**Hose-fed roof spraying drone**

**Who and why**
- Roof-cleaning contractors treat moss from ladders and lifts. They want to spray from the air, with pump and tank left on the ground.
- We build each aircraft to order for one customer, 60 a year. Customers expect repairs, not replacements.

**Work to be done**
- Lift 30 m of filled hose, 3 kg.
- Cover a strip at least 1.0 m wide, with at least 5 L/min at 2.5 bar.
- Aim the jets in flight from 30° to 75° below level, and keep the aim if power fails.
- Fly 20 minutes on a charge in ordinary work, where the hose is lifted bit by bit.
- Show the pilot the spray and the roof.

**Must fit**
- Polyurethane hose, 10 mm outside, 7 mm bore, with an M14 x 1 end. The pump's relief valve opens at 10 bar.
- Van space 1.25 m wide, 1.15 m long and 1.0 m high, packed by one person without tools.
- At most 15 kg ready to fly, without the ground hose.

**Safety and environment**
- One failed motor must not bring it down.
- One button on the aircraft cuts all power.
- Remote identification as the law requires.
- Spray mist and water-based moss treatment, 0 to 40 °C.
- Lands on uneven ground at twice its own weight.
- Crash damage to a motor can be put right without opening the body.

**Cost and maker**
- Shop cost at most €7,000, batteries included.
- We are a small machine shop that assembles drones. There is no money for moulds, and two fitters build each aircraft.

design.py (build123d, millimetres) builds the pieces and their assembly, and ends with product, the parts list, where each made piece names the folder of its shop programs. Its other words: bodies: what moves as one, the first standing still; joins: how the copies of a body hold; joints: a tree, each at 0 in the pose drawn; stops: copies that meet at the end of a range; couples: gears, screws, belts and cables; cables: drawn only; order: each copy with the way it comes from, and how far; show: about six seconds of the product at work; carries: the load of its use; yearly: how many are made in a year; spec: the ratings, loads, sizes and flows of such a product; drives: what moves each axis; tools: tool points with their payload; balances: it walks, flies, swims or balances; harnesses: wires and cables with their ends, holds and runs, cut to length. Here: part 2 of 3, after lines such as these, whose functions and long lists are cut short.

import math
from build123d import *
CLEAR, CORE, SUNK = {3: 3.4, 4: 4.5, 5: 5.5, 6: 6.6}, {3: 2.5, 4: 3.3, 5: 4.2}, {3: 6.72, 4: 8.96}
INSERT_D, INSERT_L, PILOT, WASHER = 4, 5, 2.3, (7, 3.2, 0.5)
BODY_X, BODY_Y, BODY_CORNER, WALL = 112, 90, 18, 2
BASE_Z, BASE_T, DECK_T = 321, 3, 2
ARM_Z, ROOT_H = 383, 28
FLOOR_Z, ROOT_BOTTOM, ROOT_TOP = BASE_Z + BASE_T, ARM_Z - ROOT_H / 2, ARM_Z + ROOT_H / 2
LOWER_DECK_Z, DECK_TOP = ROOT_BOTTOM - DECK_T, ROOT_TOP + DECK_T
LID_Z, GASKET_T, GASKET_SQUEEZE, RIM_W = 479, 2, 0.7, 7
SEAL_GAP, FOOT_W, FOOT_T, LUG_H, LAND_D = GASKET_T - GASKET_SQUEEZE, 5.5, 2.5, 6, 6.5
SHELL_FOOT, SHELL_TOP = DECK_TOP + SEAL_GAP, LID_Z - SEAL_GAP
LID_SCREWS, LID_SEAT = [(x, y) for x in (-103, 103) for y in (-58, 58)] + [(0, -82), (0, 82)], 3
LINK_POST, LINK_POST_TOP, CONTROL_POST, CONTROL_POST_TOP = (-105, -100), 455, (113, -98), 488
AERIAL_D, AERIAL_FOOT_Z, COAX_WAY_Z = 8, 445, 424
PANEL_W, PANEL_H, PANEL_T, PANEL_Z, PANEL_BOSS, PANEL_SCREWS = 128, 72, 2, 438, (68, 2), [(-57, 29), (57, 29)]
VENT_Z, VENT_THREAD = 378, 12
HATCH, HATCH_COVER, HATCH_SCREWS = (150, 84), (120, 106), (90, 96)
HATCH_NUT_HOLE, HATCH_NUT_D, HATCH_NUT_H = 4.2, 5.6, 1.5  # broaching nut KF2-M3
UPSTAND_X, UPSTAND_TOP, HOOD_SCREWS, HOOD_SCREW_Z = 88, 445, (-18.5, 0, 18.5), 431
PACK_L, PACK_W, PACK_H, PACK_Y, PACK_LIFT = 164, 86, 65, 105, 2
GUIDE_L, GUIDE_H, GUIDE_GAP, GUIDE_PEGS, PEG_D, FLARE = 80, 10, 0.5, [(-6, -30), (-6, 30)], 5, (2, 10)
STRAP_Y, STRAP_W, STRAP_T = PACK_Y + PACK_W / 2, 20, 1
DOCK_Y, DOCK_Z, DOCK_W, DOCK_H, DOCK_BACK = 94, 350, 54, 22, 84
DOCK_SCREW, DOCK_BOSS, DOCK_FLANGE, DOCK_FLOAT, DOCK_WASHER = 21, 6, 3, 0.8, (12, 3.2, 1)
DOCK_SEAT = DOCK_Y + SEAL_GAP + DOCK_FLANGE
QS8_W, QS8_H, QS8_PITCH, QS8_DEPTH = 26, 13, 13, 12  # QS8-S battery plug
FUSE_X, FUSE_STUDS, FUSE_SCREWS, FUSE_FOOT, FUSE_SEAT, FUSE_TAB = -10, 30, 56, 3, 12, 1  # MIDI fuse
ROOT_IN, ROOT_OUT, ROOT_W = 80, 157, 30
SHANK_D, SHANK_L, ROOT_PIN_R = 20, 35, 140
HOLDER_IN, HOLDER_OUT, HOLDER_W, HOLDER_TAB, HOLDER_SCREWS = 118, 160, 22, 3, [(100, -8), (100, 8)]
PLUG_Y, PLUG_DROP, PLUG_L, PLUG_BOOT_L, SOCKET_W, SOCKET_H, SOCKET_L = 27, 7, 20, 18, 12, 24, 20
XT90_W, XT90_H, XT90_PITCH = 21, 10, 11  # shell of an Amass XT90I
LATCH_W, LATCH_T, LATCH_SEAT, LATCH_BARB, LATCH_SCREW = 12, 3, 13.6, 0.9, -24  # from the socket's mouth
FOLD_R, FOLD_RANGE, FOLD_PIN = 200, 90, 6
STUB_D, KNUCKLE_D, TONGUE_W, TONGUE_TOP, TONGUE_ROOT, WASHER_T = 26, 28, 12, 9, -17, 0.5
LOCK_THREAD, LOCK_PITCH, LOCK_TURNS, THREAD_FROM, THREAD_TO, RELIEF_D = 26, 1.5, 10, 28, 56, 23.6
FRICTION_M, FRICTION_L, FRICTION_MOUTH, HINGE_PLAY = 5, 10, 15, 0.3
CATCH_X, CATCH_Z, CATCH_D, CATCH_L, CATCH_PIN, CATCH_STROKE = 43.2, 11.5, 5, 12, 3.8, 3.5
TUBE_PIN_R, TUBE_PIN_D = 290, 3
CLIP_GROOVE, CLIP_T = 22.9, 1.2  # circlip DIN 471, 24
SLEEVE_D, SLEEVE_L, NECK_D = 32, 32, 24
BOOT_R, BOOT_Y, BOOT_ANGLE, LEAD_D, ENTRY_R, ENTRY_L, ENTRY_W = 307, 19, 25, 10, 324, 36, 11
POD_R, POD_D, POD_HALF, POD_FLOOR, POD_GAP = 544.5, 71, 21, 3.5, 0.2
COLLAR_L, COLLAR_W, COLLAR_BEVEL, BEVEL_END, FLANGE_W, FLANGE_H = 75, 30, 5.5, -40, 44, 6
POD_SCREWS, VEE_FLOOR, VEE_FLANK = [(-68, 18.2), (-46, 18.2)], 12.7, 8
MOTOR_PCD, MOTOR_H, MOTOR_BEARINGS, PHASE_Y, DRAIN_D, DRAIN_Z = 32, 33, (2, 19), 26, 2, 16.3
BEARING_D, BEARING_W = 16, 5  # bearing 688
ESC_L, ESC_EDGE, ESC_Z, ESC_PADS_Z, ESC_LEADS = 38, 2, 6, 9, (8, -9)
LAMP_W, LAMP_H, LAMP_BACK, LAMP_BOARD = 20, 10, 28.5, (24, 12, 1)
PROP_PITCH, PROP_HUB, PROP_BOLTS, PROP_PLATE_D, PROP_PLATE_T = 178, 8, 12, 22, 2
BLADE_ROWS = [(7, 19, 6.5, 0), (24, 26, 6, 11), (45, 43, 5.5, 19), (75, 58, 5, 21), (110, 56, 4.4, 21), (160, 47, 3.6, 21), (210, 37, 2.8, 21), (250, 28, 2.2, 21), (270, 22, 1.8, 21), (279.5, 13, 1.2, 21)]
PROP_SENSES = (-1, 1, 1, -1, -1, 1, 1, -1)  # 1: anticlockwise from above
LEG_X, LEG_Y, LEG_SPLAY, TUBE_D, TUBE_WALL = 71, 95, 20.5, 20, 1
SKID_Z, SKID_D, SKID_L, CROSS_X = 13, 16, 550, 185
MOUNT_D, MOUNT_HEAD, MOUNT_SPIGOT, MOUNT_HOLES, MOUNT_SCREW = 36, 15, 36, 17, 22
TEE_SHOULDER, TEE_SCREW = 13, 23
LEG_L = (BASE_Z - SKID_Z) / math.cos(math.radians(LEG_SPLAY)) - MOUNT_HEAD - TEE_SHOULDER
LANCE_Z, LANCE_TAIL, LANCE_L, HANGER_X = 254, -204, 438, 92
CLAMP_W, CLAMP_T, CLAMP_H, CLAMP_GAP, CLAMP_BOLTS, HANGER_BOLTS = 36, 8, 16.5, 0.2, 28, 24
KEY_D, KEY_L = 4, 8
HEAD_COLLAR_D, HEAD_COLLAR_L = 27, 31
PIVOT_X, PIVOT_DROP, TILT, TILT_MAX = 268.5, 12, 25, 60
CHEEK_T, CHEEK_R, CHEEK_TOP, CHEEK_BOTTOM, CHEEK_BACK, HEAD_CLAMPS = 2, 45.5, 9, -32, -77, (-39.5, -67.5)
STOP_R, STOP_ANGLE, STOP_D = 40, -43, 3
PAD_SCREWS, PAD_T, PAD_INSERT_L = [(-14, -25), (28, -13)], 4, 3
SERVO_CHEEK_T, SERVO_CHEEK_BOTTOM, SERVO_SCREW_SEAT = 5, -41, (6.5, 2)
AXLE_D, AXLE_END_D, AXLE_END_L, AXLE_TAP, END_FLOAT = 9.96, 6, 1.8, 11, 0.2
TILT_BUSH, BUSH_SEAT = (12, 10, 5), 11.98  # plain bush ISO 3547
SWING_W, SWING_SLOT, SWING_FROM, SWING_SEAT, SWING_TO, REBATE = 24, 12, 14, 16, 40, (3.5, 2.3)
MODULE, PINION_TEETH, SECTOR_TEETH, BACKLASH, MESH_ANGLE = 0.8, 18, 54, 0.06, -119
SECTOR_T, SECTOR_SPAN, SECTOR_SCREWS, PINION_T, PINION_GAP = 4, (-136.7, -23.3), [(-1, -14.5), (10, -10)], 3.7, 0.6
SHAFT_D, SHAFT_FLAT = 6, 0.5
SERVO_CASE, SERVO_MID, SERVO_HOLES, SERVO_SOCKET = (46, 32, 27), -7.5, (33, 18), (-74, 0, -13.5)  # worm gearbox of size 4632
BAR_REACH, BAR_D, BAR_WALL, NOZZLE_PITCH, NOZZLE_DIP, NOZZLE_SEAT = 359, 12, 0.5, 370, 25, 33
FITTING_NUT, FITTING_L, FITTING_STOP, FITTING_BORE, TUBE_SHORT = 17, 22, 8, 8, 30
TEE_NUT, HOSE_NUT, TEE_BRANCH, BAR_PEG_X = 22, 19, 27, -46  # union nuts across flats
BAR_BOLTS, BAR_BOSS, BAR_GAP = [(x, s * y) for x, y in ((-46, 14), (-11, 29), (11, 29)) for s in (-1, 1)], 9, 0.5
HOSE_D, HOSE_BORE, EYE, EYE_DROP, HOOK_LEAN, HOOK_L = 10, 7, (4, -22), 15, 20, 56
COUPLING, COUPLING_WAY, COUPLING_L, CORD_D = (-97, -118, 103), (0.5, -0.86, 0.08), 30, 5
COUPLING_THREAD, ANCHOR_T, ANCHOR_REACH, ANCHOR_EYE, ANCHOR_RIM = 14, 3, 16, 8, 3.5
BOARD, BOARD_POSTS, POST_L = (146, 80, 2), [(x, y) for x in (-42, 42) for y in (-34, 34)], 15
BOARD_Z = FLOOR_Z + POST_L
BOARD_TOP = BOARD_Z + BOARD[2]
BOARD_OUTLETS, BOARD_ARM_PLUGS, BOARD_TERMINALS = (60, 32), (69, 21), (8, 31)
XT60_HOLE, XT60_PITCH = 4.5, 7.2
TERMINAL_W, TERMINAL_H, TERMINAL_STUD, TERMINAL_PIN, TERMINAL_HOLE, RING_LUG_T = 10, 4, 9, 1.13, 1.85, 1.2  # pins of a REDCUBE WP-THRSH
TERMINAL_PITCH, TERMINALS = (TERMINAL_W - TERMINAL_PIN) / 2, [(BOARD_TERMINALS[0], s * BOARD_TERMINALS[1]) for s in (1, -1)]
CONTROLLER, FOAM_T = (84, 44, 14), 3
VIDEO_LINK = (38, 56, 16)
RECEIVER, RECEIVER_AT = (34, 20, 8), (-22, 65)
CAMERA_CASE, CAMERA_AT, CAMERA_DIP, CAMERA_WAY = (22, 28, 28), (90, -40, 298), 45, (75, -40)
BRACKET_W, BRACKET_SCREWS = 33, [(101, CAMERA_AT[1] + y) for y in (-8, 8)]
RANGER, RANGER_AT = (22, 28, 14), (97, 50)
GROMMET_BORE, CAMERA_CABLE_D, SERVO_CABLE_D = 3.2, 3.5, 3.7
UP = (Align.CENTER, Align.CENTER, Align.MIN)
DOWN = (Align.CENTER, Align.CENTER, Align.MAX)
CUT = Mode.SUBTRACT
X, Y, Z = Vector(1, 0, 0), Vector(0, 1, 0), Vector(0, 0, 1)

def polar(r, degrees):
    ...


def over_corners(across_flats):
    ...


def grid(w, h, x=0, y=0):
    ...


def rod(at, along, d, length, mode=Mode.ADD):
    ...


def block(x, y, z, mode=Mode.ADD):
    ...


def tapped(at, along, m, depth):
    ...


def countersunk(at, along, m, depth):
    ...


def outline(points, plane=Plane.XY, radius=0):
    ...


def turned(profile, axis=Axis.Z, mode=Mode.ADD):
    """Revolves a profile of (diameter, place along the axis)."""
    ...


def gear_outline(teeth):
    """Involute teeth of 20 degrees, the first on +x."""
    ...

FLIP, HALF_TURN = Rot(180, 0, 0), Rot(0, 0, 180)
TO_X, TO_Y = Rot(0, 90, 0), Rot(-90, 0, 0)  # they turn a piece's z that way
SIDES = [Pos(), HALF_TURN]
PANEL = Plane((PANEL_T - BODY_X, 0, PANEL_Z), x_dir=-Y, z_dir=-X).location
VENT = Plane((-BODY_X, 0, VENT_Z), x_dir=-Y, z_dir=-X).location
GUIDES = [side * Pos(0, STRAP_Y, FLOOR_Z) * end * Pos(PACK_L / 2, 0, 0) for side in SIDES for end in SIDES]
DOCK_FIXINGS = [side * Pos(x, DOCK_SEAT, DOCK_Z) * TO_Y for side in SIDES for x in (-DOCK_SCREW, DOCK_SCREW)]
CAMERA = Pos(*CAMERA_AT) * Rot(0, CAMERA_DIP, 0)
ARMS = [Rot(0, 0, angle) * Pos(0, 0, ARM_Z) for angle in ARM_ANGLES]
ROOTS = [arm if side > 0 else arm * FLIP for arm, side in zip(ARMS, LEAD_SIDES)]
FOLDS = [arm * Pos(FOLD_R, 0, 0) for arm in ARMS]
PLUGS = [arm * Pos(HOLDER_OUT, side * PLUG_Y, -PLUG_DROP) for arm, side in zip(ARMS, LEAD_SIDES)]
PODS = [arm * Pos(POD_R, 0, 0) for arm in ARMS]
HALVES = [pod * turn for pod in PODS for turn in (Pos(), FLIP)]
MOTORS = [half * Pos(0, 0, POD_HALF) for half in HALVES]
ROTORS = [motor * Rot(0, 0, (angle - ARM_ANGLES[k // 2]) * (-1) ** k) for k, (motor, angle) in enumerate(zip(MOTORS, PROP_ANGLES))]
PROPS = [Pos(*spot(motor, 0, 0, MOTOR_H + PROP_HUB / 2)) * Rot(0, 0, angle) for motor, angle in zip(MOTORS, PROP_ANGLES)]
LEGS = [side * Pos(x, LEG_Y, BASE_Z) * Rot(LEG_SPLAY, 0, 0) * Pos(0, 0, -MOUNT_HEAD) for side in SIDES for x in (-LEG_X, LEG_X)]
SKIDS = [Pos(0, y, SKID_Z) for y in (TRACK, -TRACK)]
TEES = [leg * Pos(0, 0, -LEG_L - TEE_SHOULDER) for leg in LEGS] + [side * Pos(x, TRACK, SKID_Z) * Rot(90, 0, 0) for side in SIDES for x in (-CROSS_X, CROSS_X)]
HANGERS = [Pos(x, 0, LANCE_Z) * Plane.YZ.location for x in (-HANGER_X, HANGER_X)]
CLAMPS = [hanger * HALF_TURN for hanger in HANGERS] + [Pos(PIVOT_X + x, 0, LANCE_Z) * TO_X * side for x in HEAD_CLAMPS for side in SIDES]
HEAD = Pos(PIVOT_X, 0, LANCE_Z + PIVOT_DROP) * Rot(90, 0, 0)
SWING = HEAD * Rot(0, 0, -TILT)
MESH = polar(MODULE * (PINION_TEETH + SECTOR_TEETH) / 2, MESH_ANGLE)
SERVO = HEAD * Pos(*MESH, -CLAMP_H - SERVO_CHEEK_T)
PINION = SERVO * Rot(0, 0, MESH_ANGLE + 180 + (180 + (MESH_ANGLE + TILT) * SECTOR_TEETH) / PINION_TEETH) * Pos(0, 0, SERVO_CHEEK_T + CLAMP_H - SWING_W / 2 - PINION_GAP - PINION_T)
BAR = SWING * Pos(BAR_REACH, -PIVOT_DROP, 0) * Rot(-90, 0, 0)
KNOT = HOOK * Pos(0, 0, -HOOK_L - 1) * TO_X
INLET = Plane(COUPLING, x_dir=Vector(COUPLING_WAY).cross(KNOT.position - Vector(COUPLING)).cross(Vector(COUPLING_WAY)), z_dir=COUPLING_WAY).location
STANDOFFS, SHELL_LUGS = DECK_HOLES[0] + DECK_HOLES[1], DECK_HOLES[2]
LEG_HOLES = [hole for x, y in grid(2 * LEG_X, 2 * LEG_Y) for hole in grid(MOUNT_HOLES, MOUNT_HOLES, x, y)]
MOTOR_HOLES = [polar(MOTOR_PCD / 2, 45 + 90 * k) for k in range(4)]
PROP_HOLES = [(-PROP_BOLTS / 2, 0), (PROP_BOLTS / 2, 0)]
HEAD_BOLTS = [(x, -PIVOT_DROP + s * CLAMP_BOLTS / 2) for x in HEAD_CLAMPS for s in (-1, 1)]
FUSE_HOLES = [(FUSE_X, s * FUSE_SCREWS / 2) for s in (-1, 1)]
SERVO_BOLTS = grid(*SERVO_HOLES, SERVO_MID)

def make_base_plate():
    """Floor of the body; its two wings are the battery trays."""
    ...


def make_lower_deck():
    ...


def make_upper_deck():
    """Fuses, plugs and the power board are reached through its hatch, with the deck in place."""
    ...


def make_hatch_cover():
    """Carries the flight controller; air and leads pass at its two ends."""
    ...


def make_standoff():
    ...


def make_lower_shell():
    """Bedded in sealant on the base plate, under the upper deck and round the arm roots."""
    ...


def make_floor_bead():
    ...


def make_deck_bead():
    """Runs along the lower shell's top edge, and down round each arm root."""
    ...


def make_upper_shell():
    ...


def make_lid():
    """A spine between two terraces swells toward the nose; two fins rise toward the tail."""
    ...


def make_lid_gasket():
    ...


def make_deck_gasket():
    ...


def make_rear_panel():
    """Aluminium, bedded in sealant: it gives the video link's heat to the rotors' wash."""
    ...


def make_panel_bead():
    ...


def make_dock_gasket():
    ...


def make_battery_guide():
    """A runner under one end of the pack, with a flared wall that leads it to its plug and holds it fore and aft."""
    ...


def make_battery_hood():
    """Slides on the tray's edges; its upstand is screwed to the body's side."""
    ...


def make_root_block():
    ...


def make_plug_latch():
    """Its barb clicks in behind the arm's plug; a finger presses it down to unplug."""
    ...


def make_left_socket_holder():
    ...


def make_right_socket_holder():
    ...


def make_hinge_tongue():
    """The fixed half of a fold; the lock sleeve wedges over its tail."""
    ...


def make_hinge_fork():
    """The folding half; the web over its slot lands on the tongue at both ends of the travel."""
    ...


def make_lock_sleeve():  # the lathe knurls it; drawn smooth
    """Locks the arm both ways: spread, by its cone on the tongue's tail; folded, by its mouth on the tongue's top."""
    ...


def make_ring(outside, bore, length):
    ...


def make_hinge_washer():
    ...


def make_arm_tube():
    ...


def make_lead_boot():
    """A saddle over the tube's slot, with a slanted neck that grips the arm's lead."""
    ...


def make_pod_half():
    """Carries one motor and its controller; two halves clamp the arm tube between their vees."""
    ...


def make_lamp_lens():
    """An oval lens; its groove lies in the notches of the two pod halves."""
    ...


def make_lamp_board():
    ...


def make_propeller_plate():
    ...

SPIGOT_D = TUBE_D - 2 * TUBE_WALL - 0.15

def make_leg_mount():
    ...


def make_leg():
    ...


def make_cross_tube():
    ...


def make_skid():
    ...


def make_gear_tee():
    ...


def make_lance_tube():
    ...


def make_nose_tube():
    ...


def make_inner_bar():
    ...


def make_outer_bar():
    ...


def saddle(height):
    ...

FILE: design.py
def make_tube_clamp():
    """Its dowel stands in the lance tube's wall, which sets and keeps the tube's roll."""
    with BuildPart() as clamp:
        extrude(saddle(CLAMP_H), CLAMP_T / 2, both=True)
        for s in (-1, 1):
            rod((s * CLAMP_BOLTS / 2, 0, 0), Y, CLEAR[3], CLAMP_H, CUT)
        rod((0, 0, 0), Y, KEY_D - 0.02, CLAMP_H, CUT)
    return clamp.part


def make_head_collar():
    with BuildPart() as collar:
        turned([(TUBE_D + 0.25, 0), (HEAD_COLLAR_D, 0), (HEAD_COLLAR_D, 9 - HEAD_COLLAR_L), (TUBE_D + 2.5, -HEAD_COLLAR_L), (TUBE_D + 0.25, -HEAD_COLLAR_L)])
    return collar.part


def make_lance_hanger():
    height = BASE_Z - LANCE_Z
    with BuildPart() as hanger:
        with BuildSketch():
            add(saddle(height))
            with Locations((0, height / 2)):
                RectangleRounded(CLAMP_W - 12, height - 32, 6, mode=CUT)
        extrude(amount=CLAMP_T / 2, both=True)
        for s in (-1, 1):
            tapped((s * CLAMP_BOLTS / 2, CLAMP_GAP, 0), Y, 3, 8)
            tapped((s * HANGER_BOLTS / 2, height, 0), -Y, 4, 10)
    return hanger.part


def make_keel_plate():
    with BuildPart() as keel:
        with BuildSketch():
            RectangleRounded(2 * HANGER_X + 12, CLAMP_W + 2, 4)
            with GridLocations(84, 0, 2, 1):
                SlotOverall(70, 18, mode=CUT)
            with Locations(*grid(2 * HANGER_X, CLAMP_BOLTS)):
                Circle(CLEAR[3] / 2, mode=CUT)
        extrude(amount=CHEEK_T)
    return keel.part


BUSH_PROFILE, BUSH_BORE = [(SPIGOT_D - 1, 12), (SPIGOT_D, 11.5), (SPIGOT_D, 0), (TUBE_D, 0), (TUBE_D, -2)], HOSE_D + 2


def make_tail_bush():
    """Lets the hose slide in and out as the lance tilts."""
    with BuildPart() as bush:
        turned([(BUSH_BORE, 12), *BUSH_PROFILE, (BUSH_BORE + 4, -2), (BUSH_BORE, 4)])
    return bush.part


def cheek_outline(bottom, bolt_d):
    with BuildSketch() as sketch:
        Circle(CHEEK_R)
        with Locations((0, CHEEK_TOP)):
            Rectangle(-CHEEK_BACK, CHEEK_TOP - bottom, align=Align.MAX)
            Rectangle(3 * CHEEK_R, CHEEK_R, align=(Align.CENTER, Align.MIN), mode=CUT)
        fillet([v for v in sketch.vertices() if abs(v.Y) > 1], 3)
        Circle(AXLE_END_D / 2, mode=CUT)
        with Locations(*HEAD_BOLTS):
            Circle(bolt_d / 2, mode=CUT)
    return sketch.sketch


def make_slotted_cheek():
    with BuildPart() as cheek:
        with BuildSketch():
            add(cheek_outline(CHEEK_BOTTOM, CLEAR[3]))
            with BuildLine(mode=Mode.PRIVATE):
                track = CenterArc((0, 0), STOP_R, STOP_ANGLE, -TILT_MAX)
            SlotArc(track, STOP_D + 0.5, mode=CUT)
            with Locations(*PAD_SCREWS):
                Circle(CLEAR[3] / 2, mode=CUT)
        extrude(amount=CHEEK_T)
    return cheek.part


def make_servo_cheek():
    """Bears both the axle and the pinion's bush, so that it fixes the gears' centres; the servo only turns the pinion."""
    with BuildPart() as cheek:
        extrude(cheek_outline(SERVO_CHEEK_BOTTOM, 3), SERVO_CHEEK_T)
        rod((*MESH, 0), Z, BUSH_SEAT, SERVO_CHEEK_T, CUT)
        with Locations((*MESH, SERVO_CHEEK_T)), Locations(*SERVO_BOLTS):
            CounterBoreHole(CLEAR[3] / 2, SERVO_SCREW_SEAT[0] / 2, SERVO_SCREW_SEAT[1])
    return cheek.part


def make_guide_pad():  # steadies the knuckle against the bar's yaw
    first, second = (Vector(*screw) for screw in PAD_SCREWS)
    with BuildPart() as pad:
        with BuildSketch():
            SlotCenterPoint((first + second) / 2, second, 11)
            with Locations(*PAD_SCREWS):
                Circle(INSERT_D / 2, mode=CUT)
        extrude(amount=PAD_T)
    return pad.part


def make_tilt_knuckle():
    low = -2 * PIVOT_DROP
    with BuildPart() as knuckle:
        with BuildSketch() as side:
            add(outline([(-10.5, 10.5), (-10.5, -9), (-3, low), (21, low), (26, -31), (32, -31), (SWING_TO, low), (SWING_TO, 0), (15, 0), (4.5, 10.5)]))
            fillet(side.vertices().group_by(Axis.Y)[-1], 10)
            fillet([v for v in side.vertices() if v.X < SWING_TO and v.Y < 0.1], 5.1)
        extrude(amount=SWING_W / 2, both=True)
        block((-20, SWING_FROM), (-40, 20), (-SWING_SLOT / 2, SWING_SLOT / 2), CUT)  # way for the hose
        block((-20, SWING_TO), (-40, low + REBATE[0]), (-SWING_W / 2, REBATE[1] - SWING_W / 2), CUT)  # room for the pinion's screw
        Hole(BUSH_SEAT / 2)
        rod((SWING_TO, -PIVOT_DROP, 0), -X, TUBE_D + 0.1, SWING_TO - SWING_SEAT, CUT)
        rod((SWING_SEAT, -PIVOT_DROP, 0), -X, TUBE_D - 2 * TUBE_WALL, SWING_SEAT - SWING_FROM + 1, CUT)
        rod((*polar(STOP_R, STOP_ANGLE), SWING_W / 2), -Z, STOP_D - 0.02, SWING_W, CUT)
        for screw in SECTOR_SCREWS:
            rod((*screw, 0), -Z, 3, SWING_W / 2, CUT)
    return knuckle.part


AXLE_PROFILE = [(AXLE_END_D - 0.6, CLAMP_H + AXLE_END_L), (AXLE_END_D - 0.04, CLAMP_H + AXLE_END_L - 0.3), (AXLE_END_D - 0.04, CLAMP_H), (AXLE_D - 0.6, CLAMP_H), (AXLE_D, CLAMP_H - 0.3)]


def make_tilt_axle():
    end = CLAMP_H + AXLE_END_L
    with BuildPart() as axle:
        turned([(0, end), *AXLE_PROFILE, *[(d, -z) for d, z in AXLE_PROFILE[::-1]], (0, -end)])
        for s in (-1, 1):
            tapped((0, 0, s * end), -s * Z, 4, AXLE_TAP)
    return axle.part


SPACER = (14, TILT_BUSH[1] + 0.1, CLAMP_H - (SWING_W + END_FLOAT) / 2)


def make_axle_spacer():
    return make_ring(*SPACER)


def make_tilt_sector(toothed=True):
    with BuildPart() as sector:
        with BuildSketch() as face:
            add(gear_outline(SECTOR_TEETH)) if toothed else Circle(MODULE * (SECTOR_TEETH + 2) / 2)
            Polygon(polar(40, SECTOR_SPAN[0]), (0, -50), polar(40, SECTOR_SPAN[1]), polar(19, SECTOR_SPAN[1]), (7, 9), (-4, 11), (-10, 4), polar(19, SECTOR_SPAN[0]), align=None, mode=Mode.INTERSECT)
            fillet([v for v in face.vertices() if v.Y > 0], 5)
            Circle(SPACER[0] / 2 + 0.5, mode=CUT)
        extrude(amount=SECTOR_T)
        for screw in SECTOR_SCREWS:
            countersunk((*screw, 0), Z, 3, SECTOR_T)
    return sector.part


def shaft_section(play=0):
    with BuildSketch(Plane.XY.offset(-TILT_BUSH[2])) as sketch:
        Circle((SHAFT_D - play) / 2)
        with Locations(((SHAFT_D - play) / 2 - SHAFT_FLAT, 0)):
            Rectangle(SHAFT_D, SHAFT_D, align=(Align.MIN, Align.CENTER), mode=CUT)
    return sketch.sketch


HUB_PROFILE = [(AXLE_D - 0.6, -TILT_BUSH[2]), (AXLE_D, 0.3 - TILT_BUSH[2]), (AXLE_D, 0)]


def make_tilt_pinion():
    with BuildPart() as pinion:
        extrude(gear_outline(PINION_TEETH), PINION_T)
        turned([(0, -TILT_BUSH[2]), *HUB_PROFILE, (0, 0)])
        extrude(shaft_section(), TILT_BUSH[2] + PINION_T, mode=CUT)
    return pinion.part


def make_bar_clamp():
    """Two like halves close round the centre tee, and grip the nose tube and both inner bars; a peg in each keeps the bar level."""
    with BuildPart() as clamp:
        turned([(0, -56), (26, -56), (26, -53), (30, -53), (30, -39), (26, -39), (26, -30), (30, -30), (30, -23), (28, -23), (28, 0), (0, 0)], Axis.X)
        rod((0, -25, 0), Y, 31, 50)
        rod((0, -34, 0), Y, 19, 68)
        for x, y in BAR_BOLTS:
            rod((x, y, 0), Z, 8.5, BAR_BOSS)
            rod((x, y, BAR_BOSS), Z, 7.5, 10, CUT)
            rod((x, y, 0), Z, CLEAR[3], BAR_BOSS, CUT)
        split(bisect_by=Plane.XY.offset(BAR_GAP))
        rod((-TUBE_SHORT, 0, 0), -X, TUBE_D, 30, CUT)
        rod((BAR_PEG_X, 0, TUBE_D / 2 - TUBE_WALL - 0.3), Z, PEG_D - 0.15, 3)
        rod((0, 0, 0), -X, TUBE_D - 2 * TUBE_WALL, TUBE_SHORT, CUT)
        rod((0, 0, 0), -X, over_corners(HOSE_NUT) + 0.6, TEE_BRANCH + 1, CUT)
        rod((0, -FITTING_L - 0.3, 0), Y, over_corners(TEE_NUT) + 0.6, 2 * FITTING_L + 0.6, CUT)
        rod((0, -40, 0), Y, BAR_D, 80, CUT)
    return clamp.part


def make_power_board():
    with BuildPart() as board:
        with BuildSketch():
            RectangleRounded(*BOARD[:2], 4)
            with Locations(*BOARD_POSTS, *FUSE_HOLES):
                Circle(1.6, mode=CUT)
            with Locations(*grid(2 * BOARD_OUTLETS[0], 2 * BOARD_OUTLETS[1])), GridLocations(XT60_PITCH, 0, 2, 1):
                Circle(XT60_HOLE / 2, mode=CUT)
            with Locations(*TERMINALS), GridLocations(TERMINAL_PITCH, TERMINAL_PITCH, 3, 3):
                Circle(TERMINAL_HOLE / 2, mode=CUT)
        extrude(amount=BOARD[2])
    return board.part


# Bought: propulsion
def make_motor_base():
    with BuildPart() as base:
        turned([(BEARING_D, 0), (POD_D - 1, 0), (POD_D, 0.5), (POD_D, 8.5), (POD_D - 4, 8.5), (POD_D - 4, 2), (40, 2), (40, 7), (20, 7), (20, 24), (BEARING_D, 24),
                (BEARING_D, MOTOR_BEARINGS[1]), (14, MOTOR_BEARINGS[1]), (14, MOTOR_BEARINGS[0] + BEARING_W), (BEARING_D, MOTOR_BEARINGS[0] + BEARING_W)])
        for hole in MOTOR_HOLES:
            rod((*hole, 0), Z, 4, 6, CUT)
        block((-5, 5), (POD_D / 2 - 1.5, POD_D), (0, 5), CUT)  # notch over the leads
    return base.part


def make_motor_stator():  # 24 wound teeth
    with BuildPart() as stator:
        with BuildSketch():
            Circle(30.5)
            Circle(10, mode=CUT)
            with PolarLocations(26, 24):
                Rectangle(12, 1.5, mode=CUT)
        extrude(amount=10)
    return stator.part


def make_magnet_ring():
    with BuildPart() as ring:
        with BuildSketch(Plane.XY.offset(9)):
            Circle(POD_D / 2)
            RegularPolygon(31, 28, major_radius=False, mode=CUT)  # 28 magnets
        extrude(amount=10.5)
    return ring.part


def make_motor_bell():
    with BuildPart() as bell:
        turned([(POD_D - 4, 19.5), (POD_D, 19.5), (POD_D, 26), (POD_D - 3, 28), (50, 30), (26, 31.5), (24, MOTOR_H), (4, MOTOR_H), (4, 26), (8, 26), (8, 24), (10.5, 24), (10.5, 25), (24, 25), (28, 28.5), (POD_D - 4, 25.5)])
        for hole in PROP_HOLES:
            rod((*hole, MOTOR_H), -Z, 3, 7, CUT)
    return bell.part


def make_motor_shaft():  # with its circlip
    with BuildPart() as shaft:
        turned([(0, 0.5), (8, 0.5), (8, 1.2), (11, 1.2), (11, MOTOR_BEARINGS[0]), (8, MOTOR_BEARINGS[0]), (8, 26), (4, 26), (4, MOTOR_H + 5), (3, MOTOR_H + 5.5), (0, MOTOR_H + 5.5)])
    return shaft.part


def make_speed_controller():
    """Its leads come out of the potting. The motor's are soldered in a well on the bench, which is then potted too."""
    with BuildPart() as esc:
        rod((0, 0, ESC_Z), Z, 62, POD_HALF - POD_FLOOR - ESC_Z)
        block((-ESC_L / 2, ESC_L / 2), (-POD_D, ESC_EDGE - 2), (0, POD_HALF), Mode.INTERSECT)
        block((-8, 8), (ESC_EDGE - 2, ESC_EDGE), (ESC_Z, ESC_PADS_Z + 4))
        block((-ESC_L / 2, ESC_LEADS[0]), (ESC_LEADS[1] - 7, ESC_LEADS[1] + 7), (ESC_Z, ESC_PADS_Z + 4.5), CUT)
    return esc.part


def blade_section(r, chord, thick, steepest, sense):
    setting = min(math.degrees(math.atan(PROP_PITCH / (2 * math.pi * r))), steepest)
    nose = min(chord / 2, 5 + 0.28 * chord)
    with BuildSketch(Plane.YZ.offset(r).rotated((sense * setting, 0, 0))) as sketch:
        with BuildLine():
            for heights in ((0, 0.4, 0.58, 0.42, 0), (0, -0.3, -0.4, -0.22, 0)):
                Spline(*[(sense * (nose - u * chord), h * thick) for u, h in zip((0, 0.1, 0.35, 0.7, 1), heights)])
        make_face()
    return sketch.sketch


def make_propeller(sense):
    with BuildPart() as propeller:
        blade = loft([blade_section(*row, sense) for row in BLADE_ROWS])
        add(blade.rotate(Axis.Z, 180))
        Cylinder(14, PROP_HUB)
        Hole(2.02)
        with Locations(*PROP_HOLES):
            Hole(1.6)
    return propeller.part


# Bought: electrics
def make_servo():
    with BuildPart() as servo:
        with BuildSketch(), Locations((SERVO_MID, 0)):
            RectangleRounded(*SERVO_CASE[:2], 3)
        extrude(amount=-SERVO_CASE[2])
        rod(SERVO_SOCKET, X, 25, 45)
        rod(SERVO_SOCKET, X, 8, 7, CUT)  # M8 socket
        rod((0, 0, 0), -Z, SHAFT_D + 0.05, 20, CUT)
        for bolt in SERVO_BOLTS:
            rod((*bolt, 0), -Z, 3, 6, CUT)
    return servo.part


def make_servo_output():
    with BuildPart() as output:
        extrude(shaft_section(0.02), TILT_BUSH[2] + PINION_T - 0.2)
        rod((0, 0, -TILT_BUSH[2]), -Z, SHAFT_D - 0.02, 20.15)
        rod((0, 0, PINION_T), -Z, 3, 8, CUT)
    return output.part


def make_arm_socket():
    with BuildPart() as socket:
        block((-SOCKET_L, 0), (-SOCKET_W / 2, SOCKET_W / 2), (-SOCKET_H / 2, SOCKET_H / 2))
        block((-10, 0), (-XT90_H / 2, XT90_H / 2), (-XT90_W / 2, XT90_W / 2), CUT)
    return socket.part


def make_arm_plug():
    with BuildPart() as plug:
        block((0, PLUG_L), (-6.5, 6.5), (-13.5, 13.5))
        fillet(plug.edges().filter_by(Axis.X), 3)
        with Locations((PLUG_L / 2, 0, 0)), GridLocations(4, 13, 3, 2):
            Box(1.5, 1, 18, mode=CUT)
        block((-10, 0), (-XT90_H / 2, XT90_H / 2), (-XT90_W / 2, XT90_W / 2))
    return plug.part


def make_plug_boot():
    """Shrunk on behind the plug: it seals the solder cups and grips the lead."""
    with BuildPart() as boot:
        for wall, mode in ((0.9, Mode.ADD), (0, CUT)):
            with BuildSketch(Plane.YZ.offset(PLUG_L)):
                RectangleRounded(11 + 2 * wall, 23 + 2 * wall, 3 + wall)
            with BuildSketch(Plane.YZ.offset(PLUG_L + PLUG_BOOT_L - 4)) as neck:
                RectangleRounded(LEAD_D + 2 * wall, LEAD_D + 2 * wall, 4.5 + wall)
            loft(mode=mode)
            extrude(neck.sketch, 4, mode=mode)
    return boot.part


def make_battery_plug():
    """Its flange floats on the dock's bosses, between a gasket and two washers, so that the contacts carry nothing."""
    with BuildPart() as plug:
        block((-QS8_W / 2, QS8_W / 2), (DOCK_BACK, PACK_Y + QS8_DEPTH), (-QS8_H / 2, QS8_H / 2))
        chamfer(plug.edges().group_by(Axis.Y)[-1], 2)
        block((-DOCK_W / 2, DOCK_W / 2), (DOCK_SEAT - DOCK_FLANGE, DOCK_SEAT), (-DOCK_H / 2, DOCK_H / 2))
        for x in (-DOCK_SCREW, DOCK_SCREW):
            rod((x, DOCK_SEAT, 0), -Y, DOCK_BOSS + 2 * DOCK_FLOAT, DOCK_FLANGE, CUT)
    return plug.part


def make_battery_terminal():
    """Soldered into the power board; a lock nut clamps the battery lead's lug on it."""
    with BuildPart() as terminal:
        Box(TERMINAL_W, TERMINAL_W, TERMINAL_H, align=UP)
        rod((0, 0, TERMINAL_H), Z, 5, TERMINAL_STUD)
        with GridLocations(TERMINAL_PITCH, TERMINAL_PITCH, 3, 3):
            Box(TERMINAL_PIN, TERMINAL_PIN, BOARD[2] + 0.5, align=DOWN)
    return terminal.part


def make_fuse_holder():  # with its two M5 studs and lock nuts
    with BuildPart() as holder:
        Box(18, FUSE_SCREWS + 9, FUSE_FOOT, align=UP)
        Box(18, FUSE_STUDS + 14, FUSE_SEAT, align=UP)
        for s in (-1, 1):
            rod((0, s * FUSE_SCREWS / 2, 0), Z, CLEAR[3], FUSE_FOOT, CUT)
            rod((0, s * FUSE_STUDS / 2, FUSE_SEAT), Z, 5, 8.5)
        with BuildSketch(Plane.XY.offset(FUSE_SEAT + FUSE_TAB + RING_LUG_T)), GridLocations(0, FUSE_STUDS, 1, 2):
            RegularPolygon(4, 6, major_radius=False)
        extrude(amount=5)
    return holder.part


def make_main_fuse():
    with BuildPart() as fuse:
        Box(12, FUSE_STUDS + 11, FUSE_TAB, align=UP)
        Box(12, 16, 7, align=UP)
        with GridLocations(0, FUSE_STUDS, 1, 2):
            Hole(CLEAR[5] / 2)
    return fuse.part


def make_battery():
    top, back = FLOOR_Z + PACK_LIFT + PACK_H, PACK_Y + PACK_W
    with BuildPart() as pack:
        block((-PACK_L / 2, PACK_L / 2), (PACK_Y, back), (top - PACK_H, top))
        fillet(pack.edges().filter_by(Axis.Y), 3)
        extrude(outline([(back, top), (back - 4, top), (back, top - 4)], Plane.YZ), PACK_L, both=True, mode=CUT)
        block((-35, 35), (back - 22, back - 9), (top - 6, top), CUT)  # finger grip
        block((-QS8_W / 2 - 0.1, QS8_W / 2 + 0.1), (PACK_Y, PACK_Y + QS8_DEPTH), (DOCK_Z - QS8_H / 2 - 0.1, DOCK_Z + QS8_H / 2 + 0.1), CUT)
    return pack.part


def make_battery_strap():
    height = BASE_T + PACK_LIFT + PACK_H
    with BuildPart() as strap:
        for grow, mode in ((STRAP_T, Mode.ADD), (0, CUT)):
            with BuildSketch(Plane.XZ) as loop:
                with Locations((0, height / 2)):
                    Rectangle(PACK_L + 2 * grow, height + 2 * grow)
                fillet(loop.vertices().group_by(Axis.Y)[-1], 3 + grow)
            extrude(amount=STRAP_W / 2, both=True, mode=mode)
    return strap.part


# Each cased unit: its place, its size, and the JST GH sockets in its top as x, y, pins
UNITS = {
    "Flight controller": (Pos(0, 0, DECK_TOP + DECK_T + FOAM_T), CONTROLLER, {"power": (-29, -15, 6), "io": (-29, 15, 10), "telemetry": (-34, 0, 3), "rc": (-8, 15, 3), "gnss": (8, 3, 4), "range": (28, 15, 4)}),
    "Video link": (PANEL * FLIP * Rot(0, 0, 90), VIDEO_LINK, {"power": (10, 10, 2), "telemetry": (-6, 0, 3), "camera": (10, -10, 3)}),
    "Receiver": (Pos(*RECEIVER_AT, DECK_TOP), RECEIVER, {"rc": (0, -4, 3)}),
    "Rangefinder": (Pos(*RANGER_AT, FLOOR_Z), RANGER, {"range": (-4, -8, 4)}),
}


def make_case(size, sockets=None):
    with BuildPart() as unit:
        with BuildSketch():
            RectangleRounded(*size[:2], 3)
        extrude(amount=size[2])
        chamfer(unit.edges().group_by(Axis.Z)[-1], 1)
        for x, y, pins in (sockets or {}).values():
            with Locations((x, y, size[2])):
                Box(1.25 * pins + 1.6, 4.6, 3.2, align=DOWN, mode=CUT)
    return unit.part


def make_unit(name):
    return make_case(*UNITS[name][1:])


def make_rangefinder():
    with BuildPart() as ranger:
        add(make_unit("Rangefinder"))
        for y in (-5.5, 5.5):
            rod((0, y, 0), -Z, 9, BASE_T)
    return ranger.part

def make_camera():
    with BuildPart() as camera:
        Box(*CAMERA_CASE)
        fillet(camera.edges().filter_by(Axis.X), 3)
        rod((CAMERA_CASE[0] / 2, 0, 0), X, 16, 5)
        for s in (-1, 1):
            rod((0, s * CAMERA_CASE[1] / 2, 0), -s * Y, 3, 5, CUT)
    return camera.part


def make_camera_bracket():
    """Hangs under the floor, and points the camera down at the bar and the roof."""
    (x, y, z), (depth, width, height) = CAMERA_AT, CAMERA_CASE
    with BuildPart() as bracket:
        side = [(x - 6, BASE_Z), (x - 6, z - 6), (x + 9, z - 6), (x + 17, z + 2), (x + 17, BASE_Z)]
        extrude(outline(side, Plane.XZ.offset(-y)), BRACKET_W / 2, both=True)
        with Locations(CAMERA):
            block((-depth / 2 - 0.2, 30), (-width / 2 - 0.1, width / 2 + 0.1), (-30, height / 2 + 0.1), CUT)
            block((-30, 0), (-width / 2 - 0.1, width / 2 + 0.1), (-30, 8), CUT)  # way for the lead
        rod((x, y - BRACKET_W / 2, z), Y, CLEAR[3], BRACKET_W, CUT)
        for screw in BRACKET_SCREWS:
            rod((*screw, BASE_Z), -Z, PILOT, 8, CUT)
    return bracket.part


def make_vent():
    """Lets air through its membrane and keeps water out, so that the barometer reads the air outside."""
    with BuildPart() as vent:
        turned([(7, -8), (VENT_THREAD, -8), (VENT_THREAD, 0), (18, 0), (18, 4.5), (15, 6.5), (0, 7), (0, 4), (7, 4)])
        for along in (X, Y):
            rod(Z * 2.5 - along * 9, along, 2, 18, CUT)
    return vent.part


def make_damping_pad():
    with BuildPart() as pad:
        with BuildSketch():
            RectangleRounded(CONTROLLER[0] - 4, CONTROLLER[1] - 4, 3)
            RectangleRounded(CONTROLLER[0] - 28, CONTROLLER[1] - 24, 3, mode=CUT)
        extrude(amount=FOAM_T)
    return pad.part


def make_link_antenna():
    foot = AERIAL_FOOT_Z - LINK_POST_TOP
    with BuildPart() as antenna:
        turned([(0, foot), (AERIAL_D, foot), (AERIAL_D, 0), (19, 0), (19, 21), (18, 21.5), (19, 22), (19, 57.5), (16, 59), (0, 59)])
    return antenna.part


def make_control_antenna():
    foot = AERIAL_FOOT_Z - CONTROL_POST_TOP
    with BuildPart() as antenna:
        turned([(0, foot), (AERIAL_D, foot), (AERIAL_D, 0), (14, 0), (14, 2), (11, 3.5), (0, 3.5)])
    return antenna.part


def make_beacon():
    with BuildPart() as beacon:
        block((-14, 9), (-12, 22), (0, 9))
        turned([(0, 0), (11, 0), (11, -31), (12.4, -31), (12.4, -42), (11, -42), (11, -70), (8, -72), (0, -72)])
    return beacon.part


def make_safety_button():
    with BuildPart() as button:
        turned([(0, -16), (12, -16), (12, 0), (18, 0), (17, 2), (12, 2), (12, 1.2), (9, 1.2), (9, 3), (0, 3.5)])
    return button.part


def make_grommet():
    """Pushed in from above until its lip snaps out; it seals and grips its cable's jacket."""
    with BuildPart() as grommet:
        turned([(GROMMET_BORE, -1.5), (8, -1.5), (9.5, 0), (8, 0), (8, BASE_T), (11, BASE_T), (11, BASE_T + 1.5), (GROMMET_BORE, BASE_T + 1.5)])
    return grommet.part


# Bought: liquid path and hose anchor
def union_nut(at, along, across_flats):
    with BuildSketch(Plane(at, x_dir=X, z_dir=along)) as nut:
        RegularPolygon(across_flats / 2, 6, major_radius=False)
    return nut.sketch


def make_fitting(ports, nut, branch, branch_bore, branch_nut=0):
    """A compression fitting: union nuts for the bar along y, and a branch along z."""
    with BuildPart() as fitting:
        rod((0, -10, 0), Y, 16.6, 20)
        turned([(0, 0), *branch, (0, branch[-1][1])])
        for s in ports:
            extrude(union_nut((0, s * 10, 0), s * Y, nut), FITTING_L - 12)
            rod((0, s * (FITTING_L - 2), 0), s * Y, 16, 2)
        if branch_nut:
            extrude(union_nut((0, 0, branch[-1][1] - 2), -Z, branch_nut), 10)
        for s in ports:
            rod((0, s * FITTING_STOP, 0), s * Y, BAR_D, FITTING_L, CUT)
        rod((0, -FITTING_STOP, 0), Y, FITTING_BORE + 1, 2 * FITTING_STOP, CUT)
        turned([(0, 0), *branch_bore, (0, branch_bore[-1][1])], mode=CUT)
    return fitting.part


def make_centre_tee():
    """The hose goes over a support sleeve inside the branch's union nut."""
    with BuildPart() as tee:
        add(make_fitting((-1, 1), TEE_NUT, [(16, 0), (16, TEE_BRANCH)], [(HOSE_BORE - 1, 0), (HOSE_BORE - 1, TEE_BRANCH)], HOSE_NUT))
        with Locations((0, 0, 12)):
            add(make_ring(HOSE_D, HOSE_BORE, TEE_BRANCH), mode=CUT)
    return tee.part


def make_nozzle_body(ports):
    top = NOZZLE_SEAT + 8
    return make_fitting(ports, FITTING_NUT, [(16, 0), (16, NOZZLE_SEAT - 0.5), (12, NOZZLE_SEAT - 0.5), (12, top)], [(FITTING_BORE, 0), (FITTING_BORE, top)])


def make_strainer():  # with its drip valve and gasket
    with BuildPart() as strainer:
        turned([(5, -8), (7.6, -8), (7.6, 8), (11, 8), (11, 9.5), (5, 9.5)])
    return strainer.part


def make_nozzle():
    with BuildPart() as nozzle:
        turned([(12, 0), (16, 0), (16, 11), (10, 12.5), (9, 17), (1.6, 17), (1.6, 14), (5, 12), (5, 9.5), (12, 9.5)])
        with PolarLocations(8, 8):
            Box(1.6, 2, 10, align=UP)
        block((-0.8, 0.8), (-6, 6), (15.5, 17), CUT)
    return nozzle.part


def make_hose_coupling():
    """A bulkhead coupling: its collar hangs on the anchor plate, and the ground hose screws on beyond the lock nut."""
    half = COUPLING_L / 2
    with BuildPart() as coupling:
        turned([(0, -half), (15, -half), (15, -5), (12, -5), (12, 0), (COUPLING_THREAD, 0), (COUPLING_THREAD, half), (0, half)])
        extrude(union_nut((0, 0, 0), -Z, 17), 4)
        Hole(HOSE_BORE / 2)
    return coupling.part


def make_anchor_plate():
    with BuildPart() as plate:
        with BuildSketch():
            Circle(COUPLING_THREAD / 2 + ANCHOR_RIM)
            SlotCenterPoint((ANCHOR_REACH / 2, 0), (ANCHOR_REACH, 0), ANCHOR_EYE + 2 * ANCHOR_RIM)
            Circle(COUPLING_THREAD / 2 + 0.15, mode=CUT)
            with Locations((ANCHOR_REACH, 0)):
                Circle(ANCHOR_EYE / 2, mode=CUT)
        extrude(amount=ANCHOR_T)
    return plate.part


def make_tether():
    """Carries the hose's weight from the anchor plate's eye to the snap hook; its knots are plain loops"""
    lower, upper_r, lower_r = INLET * Pos(ANCHOR_REACH + (ANCHOR_EYE + ANCHOR_RIM) / 2, 0, ANCHOR_T / 2) * TO_Y, CORD_D / 2 + 3.4, CORD_D / 2 + 2.3
    start, end = (KNOT * Pos(0, -upper_r)).position, (lower * Pos(*polar(lower_r, 10))).position
    with BuildPart() as cord:
        for place, radius in ((KNOT, upper_r), (lower, lower_r)):
            with Locations(place):
                Torus(radius, CORD_D / 2)
        rod(start, end - start, CORD_D - 0.4, (end - start).length)
    return cord.part


def make_hose_eye():
    with BuildPart() as eye:
        turned([(0, 12), (6, 12), (6, 0), (15, 0), (15, -3), (8, -6), (0, -6)])
        with Locations((0, 0, -EYE_DROP)):
            Torus(9.5, 2.5, rotation=(0, 90, 0))
    return eye.part


def make_snap_hook():
    with BuildPart() as hook:
        with BuildSketch(Plane.XZ):
            with Locations((0, -HOOK_L / 2)):
                SlotOverall(HOOK_L + 4.6, 22, rotation=90)
                SlotOverall(HOOK_L - 4.6, 12.8, rotation=90, mode=CUT)
        extrude(amount=2.3, both=True)
        fillet([e for face in hook.faces().filter_by(Axis.Y) for e in face.edges()], 2)
    return hook.part


def make_skid_cap():
    with BuildPart() as cap:
        Sphere(SKID_Z)
        Cylinder(SKID_D / 2 + 2, 22, align=DOWN)
        for z in (-13, -17, -21):
            rod((0, 0, z), Z, SKID_D + 6.5, 2)
        Cylinder(SKID_D / 2 - 0.3, 22, align=DOWN, mode=CUT)
    return cap.part


# Bought: fasteners
def make_screw(kind, m, length):
    heads = {
        "ISO4762": [(m, 0), (1.5 * m + 1, 0), (1.5 * m + 1, 0.9 * m), (1.3 * m + 1, m)],
        "ISO7380": [(m, 0), (1.9 * m, 0), (1.9 * m, 0.08 * m), (1.6 * m, 0.3 * m), (0.8 * m, 0.55 * m)],
        "ISO10642": [(m, -0.62 * m), (2.24 * m, 0)],
        "TAPPING": [(m, 0), (5.5, 0), (5.5, 1.4), (3.6, 2.4)],
    }
    top = heads[kind][-1][1]
    with BuildPart() as screw:
        turned([(0, -length), (0.77 * m, -length), (m, 0.12 * m - length), *heads[kind], (0, top)])
        with BuildSketch(Plane.XY.offset(top)):
            RegularPolygon(m / 3, 6, major_radius=False)
        extrude(amount=-0.35 * m, mode=CUT)
    return screw.part


def make_nut(m, across_flats, height, collar=0):
    with BuildPart() as nut:
        with BuildSketch():
            RegularPolygon(across_flats / 2, 6, major_radius=False)
        extrude(amount=height)
        if collar:
            rod((0, 0, height), Z, 0.9 * across_flats, collar)
        Hole(m / 2)
    return nut.part


def make_pin(d, length):
    with BuildPart() as pin:
        Cylinder(d / 2, length, align=UP)
        chamfer(pin.edges().filter_by(GeomType.CIRCLE), d / 10)
    return pin.part


def make_circlip():
    with BuildPart() as clip:
        add(make_ring(28, CLIP_GROOVE, CLIP_T))
        block((0, 15), (-2, 2), (0, CLIP_T), CUT)
    return clip.part


def make_friction_screw():
    with BuildPart() as screw:
        turned([(0, 0), (3.5, 0), (3.5, 1.5), (FRICTION_M, 2), (FRICTION_M, FRICTION_L), (0, FRICTION_L)])
        with BuildSketch(Plane.XY.offset(FRICTION_L)):
            RegularPolygon(FRICTION_M / 4, 6, major_radius=False)
        extrude(amount=-3, mode=CUT)
    return screw.part


def make_catch_body():
    with BuildPart() as body:
        Cylinder(CATCH_D / 2, CATCH_L, align=DOWN)
        rod((0, 0, 0), -Z, CATCH_PIN + 0.1, 4 + CATCH_STROKE, CUT)
    return body.part


def make_catch_pin():
    """Springs up behind the lock sleeve only when that is home, and keeps it from backing off."""
    with BuildPart() as pin:
        rod((0, 0, -4), Z, CATCH_PIN, 4.5 + CATCH_STROKE)
        fillet(pin.edges().group_by(Axis.Z)[-1], 0.8)
    return pin.part


def make_hatch_nut():  # its knurled shank cuts its own seat in the laminate; drawn smooth
    with BuildPart() as nut:
        Cylinder(HATCH_NUT_D / 2, HATCH_NUT_H, align=UP)
        Cylinder(HATCH_NUT_HOLE / 2, HATCH_NUT_H, align=DOWN)
        Hole(1.5)
    return nut.part


def make_insert(length):
    with BuildPart() as insert:
        Cylinder(INSERT_D / 2, length, align=DOWN)
        Hole(1.5)
    return insert.part


HOOD_FIXINGS = [side * Pos(x, BODY_Y, HOOD_SCREW_Z) * TO_Y for side in SIDES for x in HOOD_SCREWS]
# Each screw: standard, thread, length, places
SCREWS = {
    "Leg mount screw": ("ISO10642", 3, 10, [Pos(*hole, FLOOR_Z) for hole in LEG_HOLES]),
    "Leg screw": ("ISO7380", 3, 8, [leg * Pos(0, TUBE_D / 2, -MOUNT_SCREW) * TO_Y for leg in LEGS]),
    "Tee screw": ("TAPPING", 2.9, 9.5, [tee * Pos(0, TUBE_D / 2, TEE_SCREW) * TO_Y for tee in TEES]),
    "Standoff screw": ("ISO7380", 4, 10, [Pos(*hole, BASE_Z) * FLIP for hole in STANDOFFS]),
    "Lower deck screw": ("ISO7380", 4, 10, [Pos(*hole, LOWER_DECK_Z) * FLIP for hole in SHELL_LUGS]),
    "Upper deck screw": ("ISO7380", 4, 10, [Pos(*hole, DECK_TOP) for hole in STANDOFFS]),
    "Shell screw": ("ISO7380", 4, 16, [Pos(*hole, DECK_TOP + LUG_H) for hole in SHELL_LUGS]),
    "Lid screw": ("ISO7380", 3, 10, [Pos(*hole, LID_Z + LID_SEAT) for hole in LID_SCREWS]),
    "Hood screw": ("ISO7380", 3, 8, [place * Pos(0, 0, WALL) for place in HOOD_FIXINGS]),
    "Dock screw": ("TAPPING", 2.9, 9.5, [place * Pos(0, 0, DOCK_WASHER[2]) for place in DOCK_FIXINGS]),
    "Panel screw": ("TAPPING", 2.9, 9.5, [PANEL * Pos(*hole, PANEL_T) for hole in PANEL_SCREWS]),
    "Latch screw": ("TAPPING", 2.9, 9.5, [plug * Pos(LATCH_SCREW, 0, -LATCH_SEAT - LATCH_T) * FLIP for plug in PLUGS]),
    "Bracket screw": ("TAPPING", 2.9, 9.5, [Pos(*hole, FLOOR_Z) for hole in BRACKET_SCREWS]),
    "Camera screw": ("ISO7380", 3, 6, [CAMERA * side * TO_Y * Pos(0, 0, BRACKET_W / 2) for side in SIDES]),
    "Hatch screw": ("ISO7380", 3, 6, [Pos(*hole, DECK_TOP + DECK_T) for hole in grid(*HATCH_SCREWS)]),
    "Fuse screw": ("ISO7380", 3, 10, [Pos(*hole, BOARD_Z) * FLIP for hole in FUSE_HOLES]),
    "Post screw": ("ISO7380", 3, 10, [Pos(*hole, BASE_Z) * FLIP for hole in BOARD_POSTS]),
    "Board screw": ("ISO7380", 3, 8, [Pos(*hole, BOARD_TOP) for hole in BOARD_POSTS]),
    "Holder screw": ("ISO7380", 3, 8, [root * Pos(x, ROOT_W / 2 + HOLDER_TAB, z) * TO_Y for root in ROOTS for x, z in HOLDER_SCREWS]),
    "Motor screw": ("ISO10642", 4, 8, [half * Pos(*hole, POD_HALF - POD_FLOOR) * FLIP for half in HALVES for hole in MOTOR_HOLES]),
    "Pod screw": ("ISO4762", 3, 12, [half * Pos(*hole, FLANGE_H) for half in HALVES for hole in POD_SCREWS]),
    "Propeller screw": ("ISO4762", 3, 16, [rotor * Pos(*hole, MOTOR_H + PROP_HUB + PROP_PLATE_T) for rotor in ROTORS for hole in PROP_HOLES]),
    "Hanger screw": ("ISO7380", 4, 10, [Pos(*hole, FLOOR_Z) for hole in grid(2 * HANGER_X, HANGER_BOLTS)]),
    "Keel screw": ("ISO4762", 3, 25, [Pos(*hole, LANCE_Z - CLAMP_H - CHEEK_T) * FLIP for hole in grid(2 * HANGER_X, CLAMP_BOLTS)]),
    "Cheek screw": ("ISO4762", 3, 40, [HEAD * Pos(*hole, CLAMP_H + CHEEK_T + WASHER[2]) for hole in HEAD_BOLTS]),
    "Axle screw": ("ISO7380", 4, 10, [HEAD * turn * Pos(0, 0, CLAMP_H + t) for turn, t in ((Pos(), CHEEK_T), (FLIP, SERVO_CHEEK_T))]),
    "Pad screw": ("ISO7380", 3, 5, [HEAD * Pos(*hole, CLAMP_H + CHEEK_T) for hole in PAD_SCREWS]),
    "Sector screw": ("ISO10642", 3, 10, [SWING * Pos(*hole, -SWING_W / 2 - SECTOR_T) * FLIP for hole in SECTOR_SCREWS]),
    "Pinion screw": ("ISO7380", 3, 6, [PINION * Pos(0, 0, PINION_T + WASHER[2])]),
    "Servo screw": ("ISO7380", 3, 8, [SERVO * Pos(*hole, SERVO_CHEEK_T - SERVO_SCREW_SEAT[1]) for hole in SERVO_BOLTS]),
    "Bar screw": ("ISO4762", 3, 25, [BAR * Pos(*hole, -BAR_BOSS - WASHER[2]) * FLIP for hole in BAR_BOLTS]),
}


def copies(piece, places):
    return [place * piece for place in places]


def screws(name):
    return copies(make_screw(*SCREWS[name][:3]), SCREWS[name][3])


if __name__ == "__main__":
    lock_nut = make_nut(3, 5.5, 2.4, 1.6)
    assembly = Compound(children=[
        Pos(0, 0, BASE_Z) * make_base_plate(),  # Base plate-1
        Pos(0, 0, LOWER_DECK_Z) * make_lower_deck(),  # Lower deck-1
        Pos(0, 0, ROOT_TOP) * make_upper_deck(),  # Upper deck-1
        *copies(make_hatch_nut(), [Pos(*hole, ROOT_TOP) * FLIP for hole in grid(*HATCH_SCREWS)]),  # Hatch nut
        Pos(0, 0, DECK_TOP) * make_hatch_cover(),  # Hatch cover-1
        *copies(make_standoff(), [Pos(*hole, FLOOR_Z) for hole in STANDOFFS]),  # Standoff
        Pos() * make_lower_shell(),  # Lower shell-1
        Pos(0, 0, FLOOR_Z) * make_floor_bead(),  # Floor bead-1
        Pos() * make_deck_bead(),  # Deck bead-1
        Pos(0, 0, DECK_TOP) * make_deck_gasket(),  # Deck gasket-1
        Pos() * make_upper_shell(),  # Upper shell-1
        Pos(0, 0, SHELL_TOP) * make_lid_gasket(),  # Lid gasket-1
        Pos(0, 0, LID_Z) * make_lid(),  # Lid-1
        PANEL * make_rear_panel(),  # Rear panel-1
        PANEL * make_panel_bead(),  # Panel bead-1
        VENT * make_vent(),  # Vent-1
        VENT * FLIP * Pos(0, 0, WALL) * make_nut(VENT_THREAD, 15, 3),  # Vent nut-1
        *copies(make_insert(INSERT_L), [Pos(*hole, SHELL_TOP) for hole in LID_SCREWS] + HOOD_FIXINGS),  # Insert
        *copies(make_battery_hood(), SIDES),  # Battery hood
        *copies(make_battery(), SIDES),  # Battery
        *copies(make_battery_guide(), GUIDES),  # Battery guide
        *copies(make_battery_strap(), [side * Pos(0, STRAP_Y, BASE_Z) for side in SIDES]),  # Battery strap
        *copies(make_battery_plug(), [side * Pos(0, 0, DOCK_Z) for side in SIDES]),  # Battery plug
        *copies(make_dock_gasket(), [side * Pos(0, DOCK_Y, DOCK_Z) * TO_Y for side in SIDES]),  # Dock gasket
        *copies(make_ring(*DOCK_WASHER), DOCK_FIXINGS),  # Dock washer
        Pos(FUSE_X, 0, BOARD_TOP) * make_fuse_holder(),  # Fuse holder-1
        Pos(FUSE_X, 0, BOARD_TOP + FUSE_SEAT) * make_main_fuse(),  # Main fuse-1
        *copies(make_root_block(), ROOTS),  # Root block
        *copies(make_pin(4, ROOT_H), [arm * Pos(ROOT_PIN_R, 0, -ROOT_H / 2) for arm in ARMS]),  # Root pin
        *copies(make_left_socket_holder(), ROOTS[1::2]),  # Left socket holder
        *copies(make_right_socket_holder(), ROOTS[::2]),  # Right socket holder
        *copies(make_arm_socket(), PLUGS),  # Arm socket
        *copies(make_arm_plug(), PLUGS),  # Arm plug
        *copies(make_plug_boot(), PLUGS),  # Plug boot
        *copies(make_plug_latch(), PLUGS),  # Plug latch
        *copies(make_hinge_tongue(), FOLDS),  # Hinge tongue
        *copies(make_hinge_fork(), FOLDS),  # Hinge fork
        *copies(make_pin(FOLD_PIN, 26), [fold * TO_Y * Pos(0, 0, -13) for fold in FOLDS]),  # Hinge pin
        *copies(make_hinge_washer(), [fold * side * TO_Y * Pos(0, 0, (TONGUE_W + HINGE_PLAY) / 2) for fold in FOLDS for side in SIDES]),  # Hinge washer
        *copies(make_friction_screw(), [fold * Pos(FOLD_PIN / 2, 0, 0) * TO_X for fold in FOLDS]),  # Friction screw
        *copies(make_catch_body(), [fold * Pos(CATCH_X, 0, CATCH_Z) for fold in FOLDS]),  # Catch body
        *copies(make_catch_pin(), [fold * Pos(CATCH_X, 0, CATCH_Z) for fold in FOLDS]),  # Catch pin
        *copies(make_pin(TUBE_PIN_D, NECK_D), [arm * Pos(TUBE_PIN_R, -NECK_D / 2, 0) * TO_Y for arm in ARMS]),  # Tube pin
        *copies(make_lock_sleeve(), FOLDS),  # Lock sleeve
        *copies(make_circlip(), [fold * Pos(THREAD_TO, 0, 0) * TO_X for fold in FOLDS]),  # Sleeve circlip
        *copies(make_arm_tube(), ROOTS),  # Arm tube
        *copies(make_lead_boot(), ROOTS),  # Lead boot
        *copies(make_pod_half(), HALVES),  # Pod half
        *copies(make_speed_controller(), HALVES),  # Speed controller
        *copies(make_lamp_lens(), PODS),  # Lamp lens
        *copies(make_lamp_board(), [pod * Plane.YZ.offset(LAMP_BACK - LAMP_BOARD[2]).location for pod in PODS]),  # Lamp board
        *copies(make_motor_base(), MOTORS),  # Motor base
        *copies(make_motor_stator(), [motor * Pos(0, 0, 9.3) for motor in MOTORS]),  # Motor stator
        *copies(make_ring(BEARING_D, 8, BEARING_W), [motor * Pos(0, 0, z) for motor in MOTORS for z in MOTOR_BEARINGS]),  # Motor bearing
        *copies(make_motor_shaft(), ROTORS),  # Motor shaft
        *copies(make_magnet_ring(), ROTORS),  # Magnet ring
        *copies(make_motor_bell(), ROTORS),  # Motor bell
        *copies(make_propeller(1), [place for place, sense in zip(PROPS, PROP_SENSES) if sense > 0]),  # Propeller CCW
        *copies(make_propeller(-1), [place for place, sense in zip(PROPS, PROP_SENSES) if sense < 0]),  # Propeller CW
        *copies(make_propeller_plate(), [rotor * Pos(0, 0, MOTOR_H + PROP_HUB) for rotor in ROTORS]),  # Propeller plate
        *copies(make_leg_mount(), LEGS),  # Leg mount
        *copies(make_leg(), [leg * Pos(0, 0, -LEG_L) for leg in LEGS]),  # Leg
        *copies(make_gear_tee(), TEES),  # Gear tee
        *copies(make_skid(), [skid * TO_X * Pos(0, 0, -SKID_L / 2) for skid in SKIDS]),  # Skid
        *copies(make_cross_tube(), [tee * Pos(0, 0, TEE_SHOULDER) for tee in TEES[4:6]]),  # Cross tube
        *copies(make_skid_cap(), [skid * TO_X * Pos(0, 0, SKID_L / 2) for skid in SKIDS]),  # Front skid cap
        *copies(make_skid_cap(), [skid * HALF_TURN * TO_X * Pos(0, 0, SKID_L / 2) for skid in SKIDS]),  # Rear skid cap
        *copies(make_lance_hanger(), HANGERS),  # Lance hanger
        *copies(make_tube_clamp(), CLAMPS),  # Tube clamp
        *copies(make_pin(KEY_D, KEY_L), [clamp * TO_Y * Pos(0, 0, CLAMP_H - KEY_L) for clamp in CLAMPS]),  # Clamp dowel
        Pos(PIVOT_X + HEAD_CLAMPS[1] - CLAMP_T / 2, 0, LANCE_Z) * TO_X * make_head_collar(),  # Head collar-1
        Pos(0, 0, LANCE_Z - CLAMP_H - CHEEK_T) * make_keel_plate(),  # Keel plate-1
        Pos(LANCE_TAIL, 0, LANCE_Z) * TO_X * make_lance_tube(),  # Lance tube-1
        Pos(LANCE_TAIL, 0, LANCE_Z) * TO_X * make_tail_bush(),  # Tail bush-1
        HEAD * Pos(0, 0, CLAMP_H) * make_slotted_cheek(),  # Slotted cheek-1
        HEAD * Pos(0, 0, -CLAMP_H - SERVO_CHEEK_T) * make_servo_cheek(),  # Servo cheek-1
        HEAD * Pos(0, 0, CLAMP_H - PAD_T) * make_guide_pad(),  # Guide pad-1
        *copies(make_insert(PAD_INSERT_L), [HEAD * Pos(*hole, CLAMP_H) for hole in PAD_SCREWS]),  # Pad insert
        HEAD * make_tilt_axle(),  # Tilt axle-1
        *copies(make_axle_spacer(), [HEAD * turn * Pos(0, 0, CLAMP_H - SPACER[2]) for turn in (Pos(), FLIP)]),  # Axle spacer
        *copies(make_ring(*TILT_BUSH), [*[HEAD * turn * Pos(0, 0, SWING_W / 2 - TILT_BUSH[2]) for turn in (Pos(), FLIP)], SERVO]),  # Tilt bush
        SWING * make_tilt_knuckle(),  # Tilt knuckle-1
        SWING * Pos(*polar(STOP_R, STOP_ANGLE), CLAMP_H + CHEEK_T - 20) * make_pin(STOP_D, 20),  # Stop pin-1
        SWING * Pos(0, 0, -SWING_W / 2 - SECTOR_T) * make_tilt_sector(),  # Tilt sector-1
        PINION * make_tilt_pinion(),  # Tilt pinion-1
        PINION * Pos(0, 0, PINION_T) * make_ring(*WASHER),  # Pinion washer-1
        PINION * make_servo_output(),  # Servo output-1
        SERVO * make_servo(),  # Servo-1
        SWING * Pos(SWING_SEAT, -PIVOT_DROP, 0) * TO_X * make_nose_tube(),  # Nose tube-1
        *copies(make_bar_clamp(), [BAR, BAR * FLIP]),  # Bar clamp
        BAR * Rot(0, -90, 0) * make_centre_tee(),  # Centre tee-1
        *copies(make_inner_bar(), [BAR * side * TO_Y * Pos(0, 0, FITTING_STOP) for side in SIDES]),  # Inner bar
        *copies(make_outer_bar(), [BAR * side * TO_Y * Pos(0, 0, NOZZLE_PITCH / 2 + FITTING_STOP) for side in SIDES]),  # Outer bar
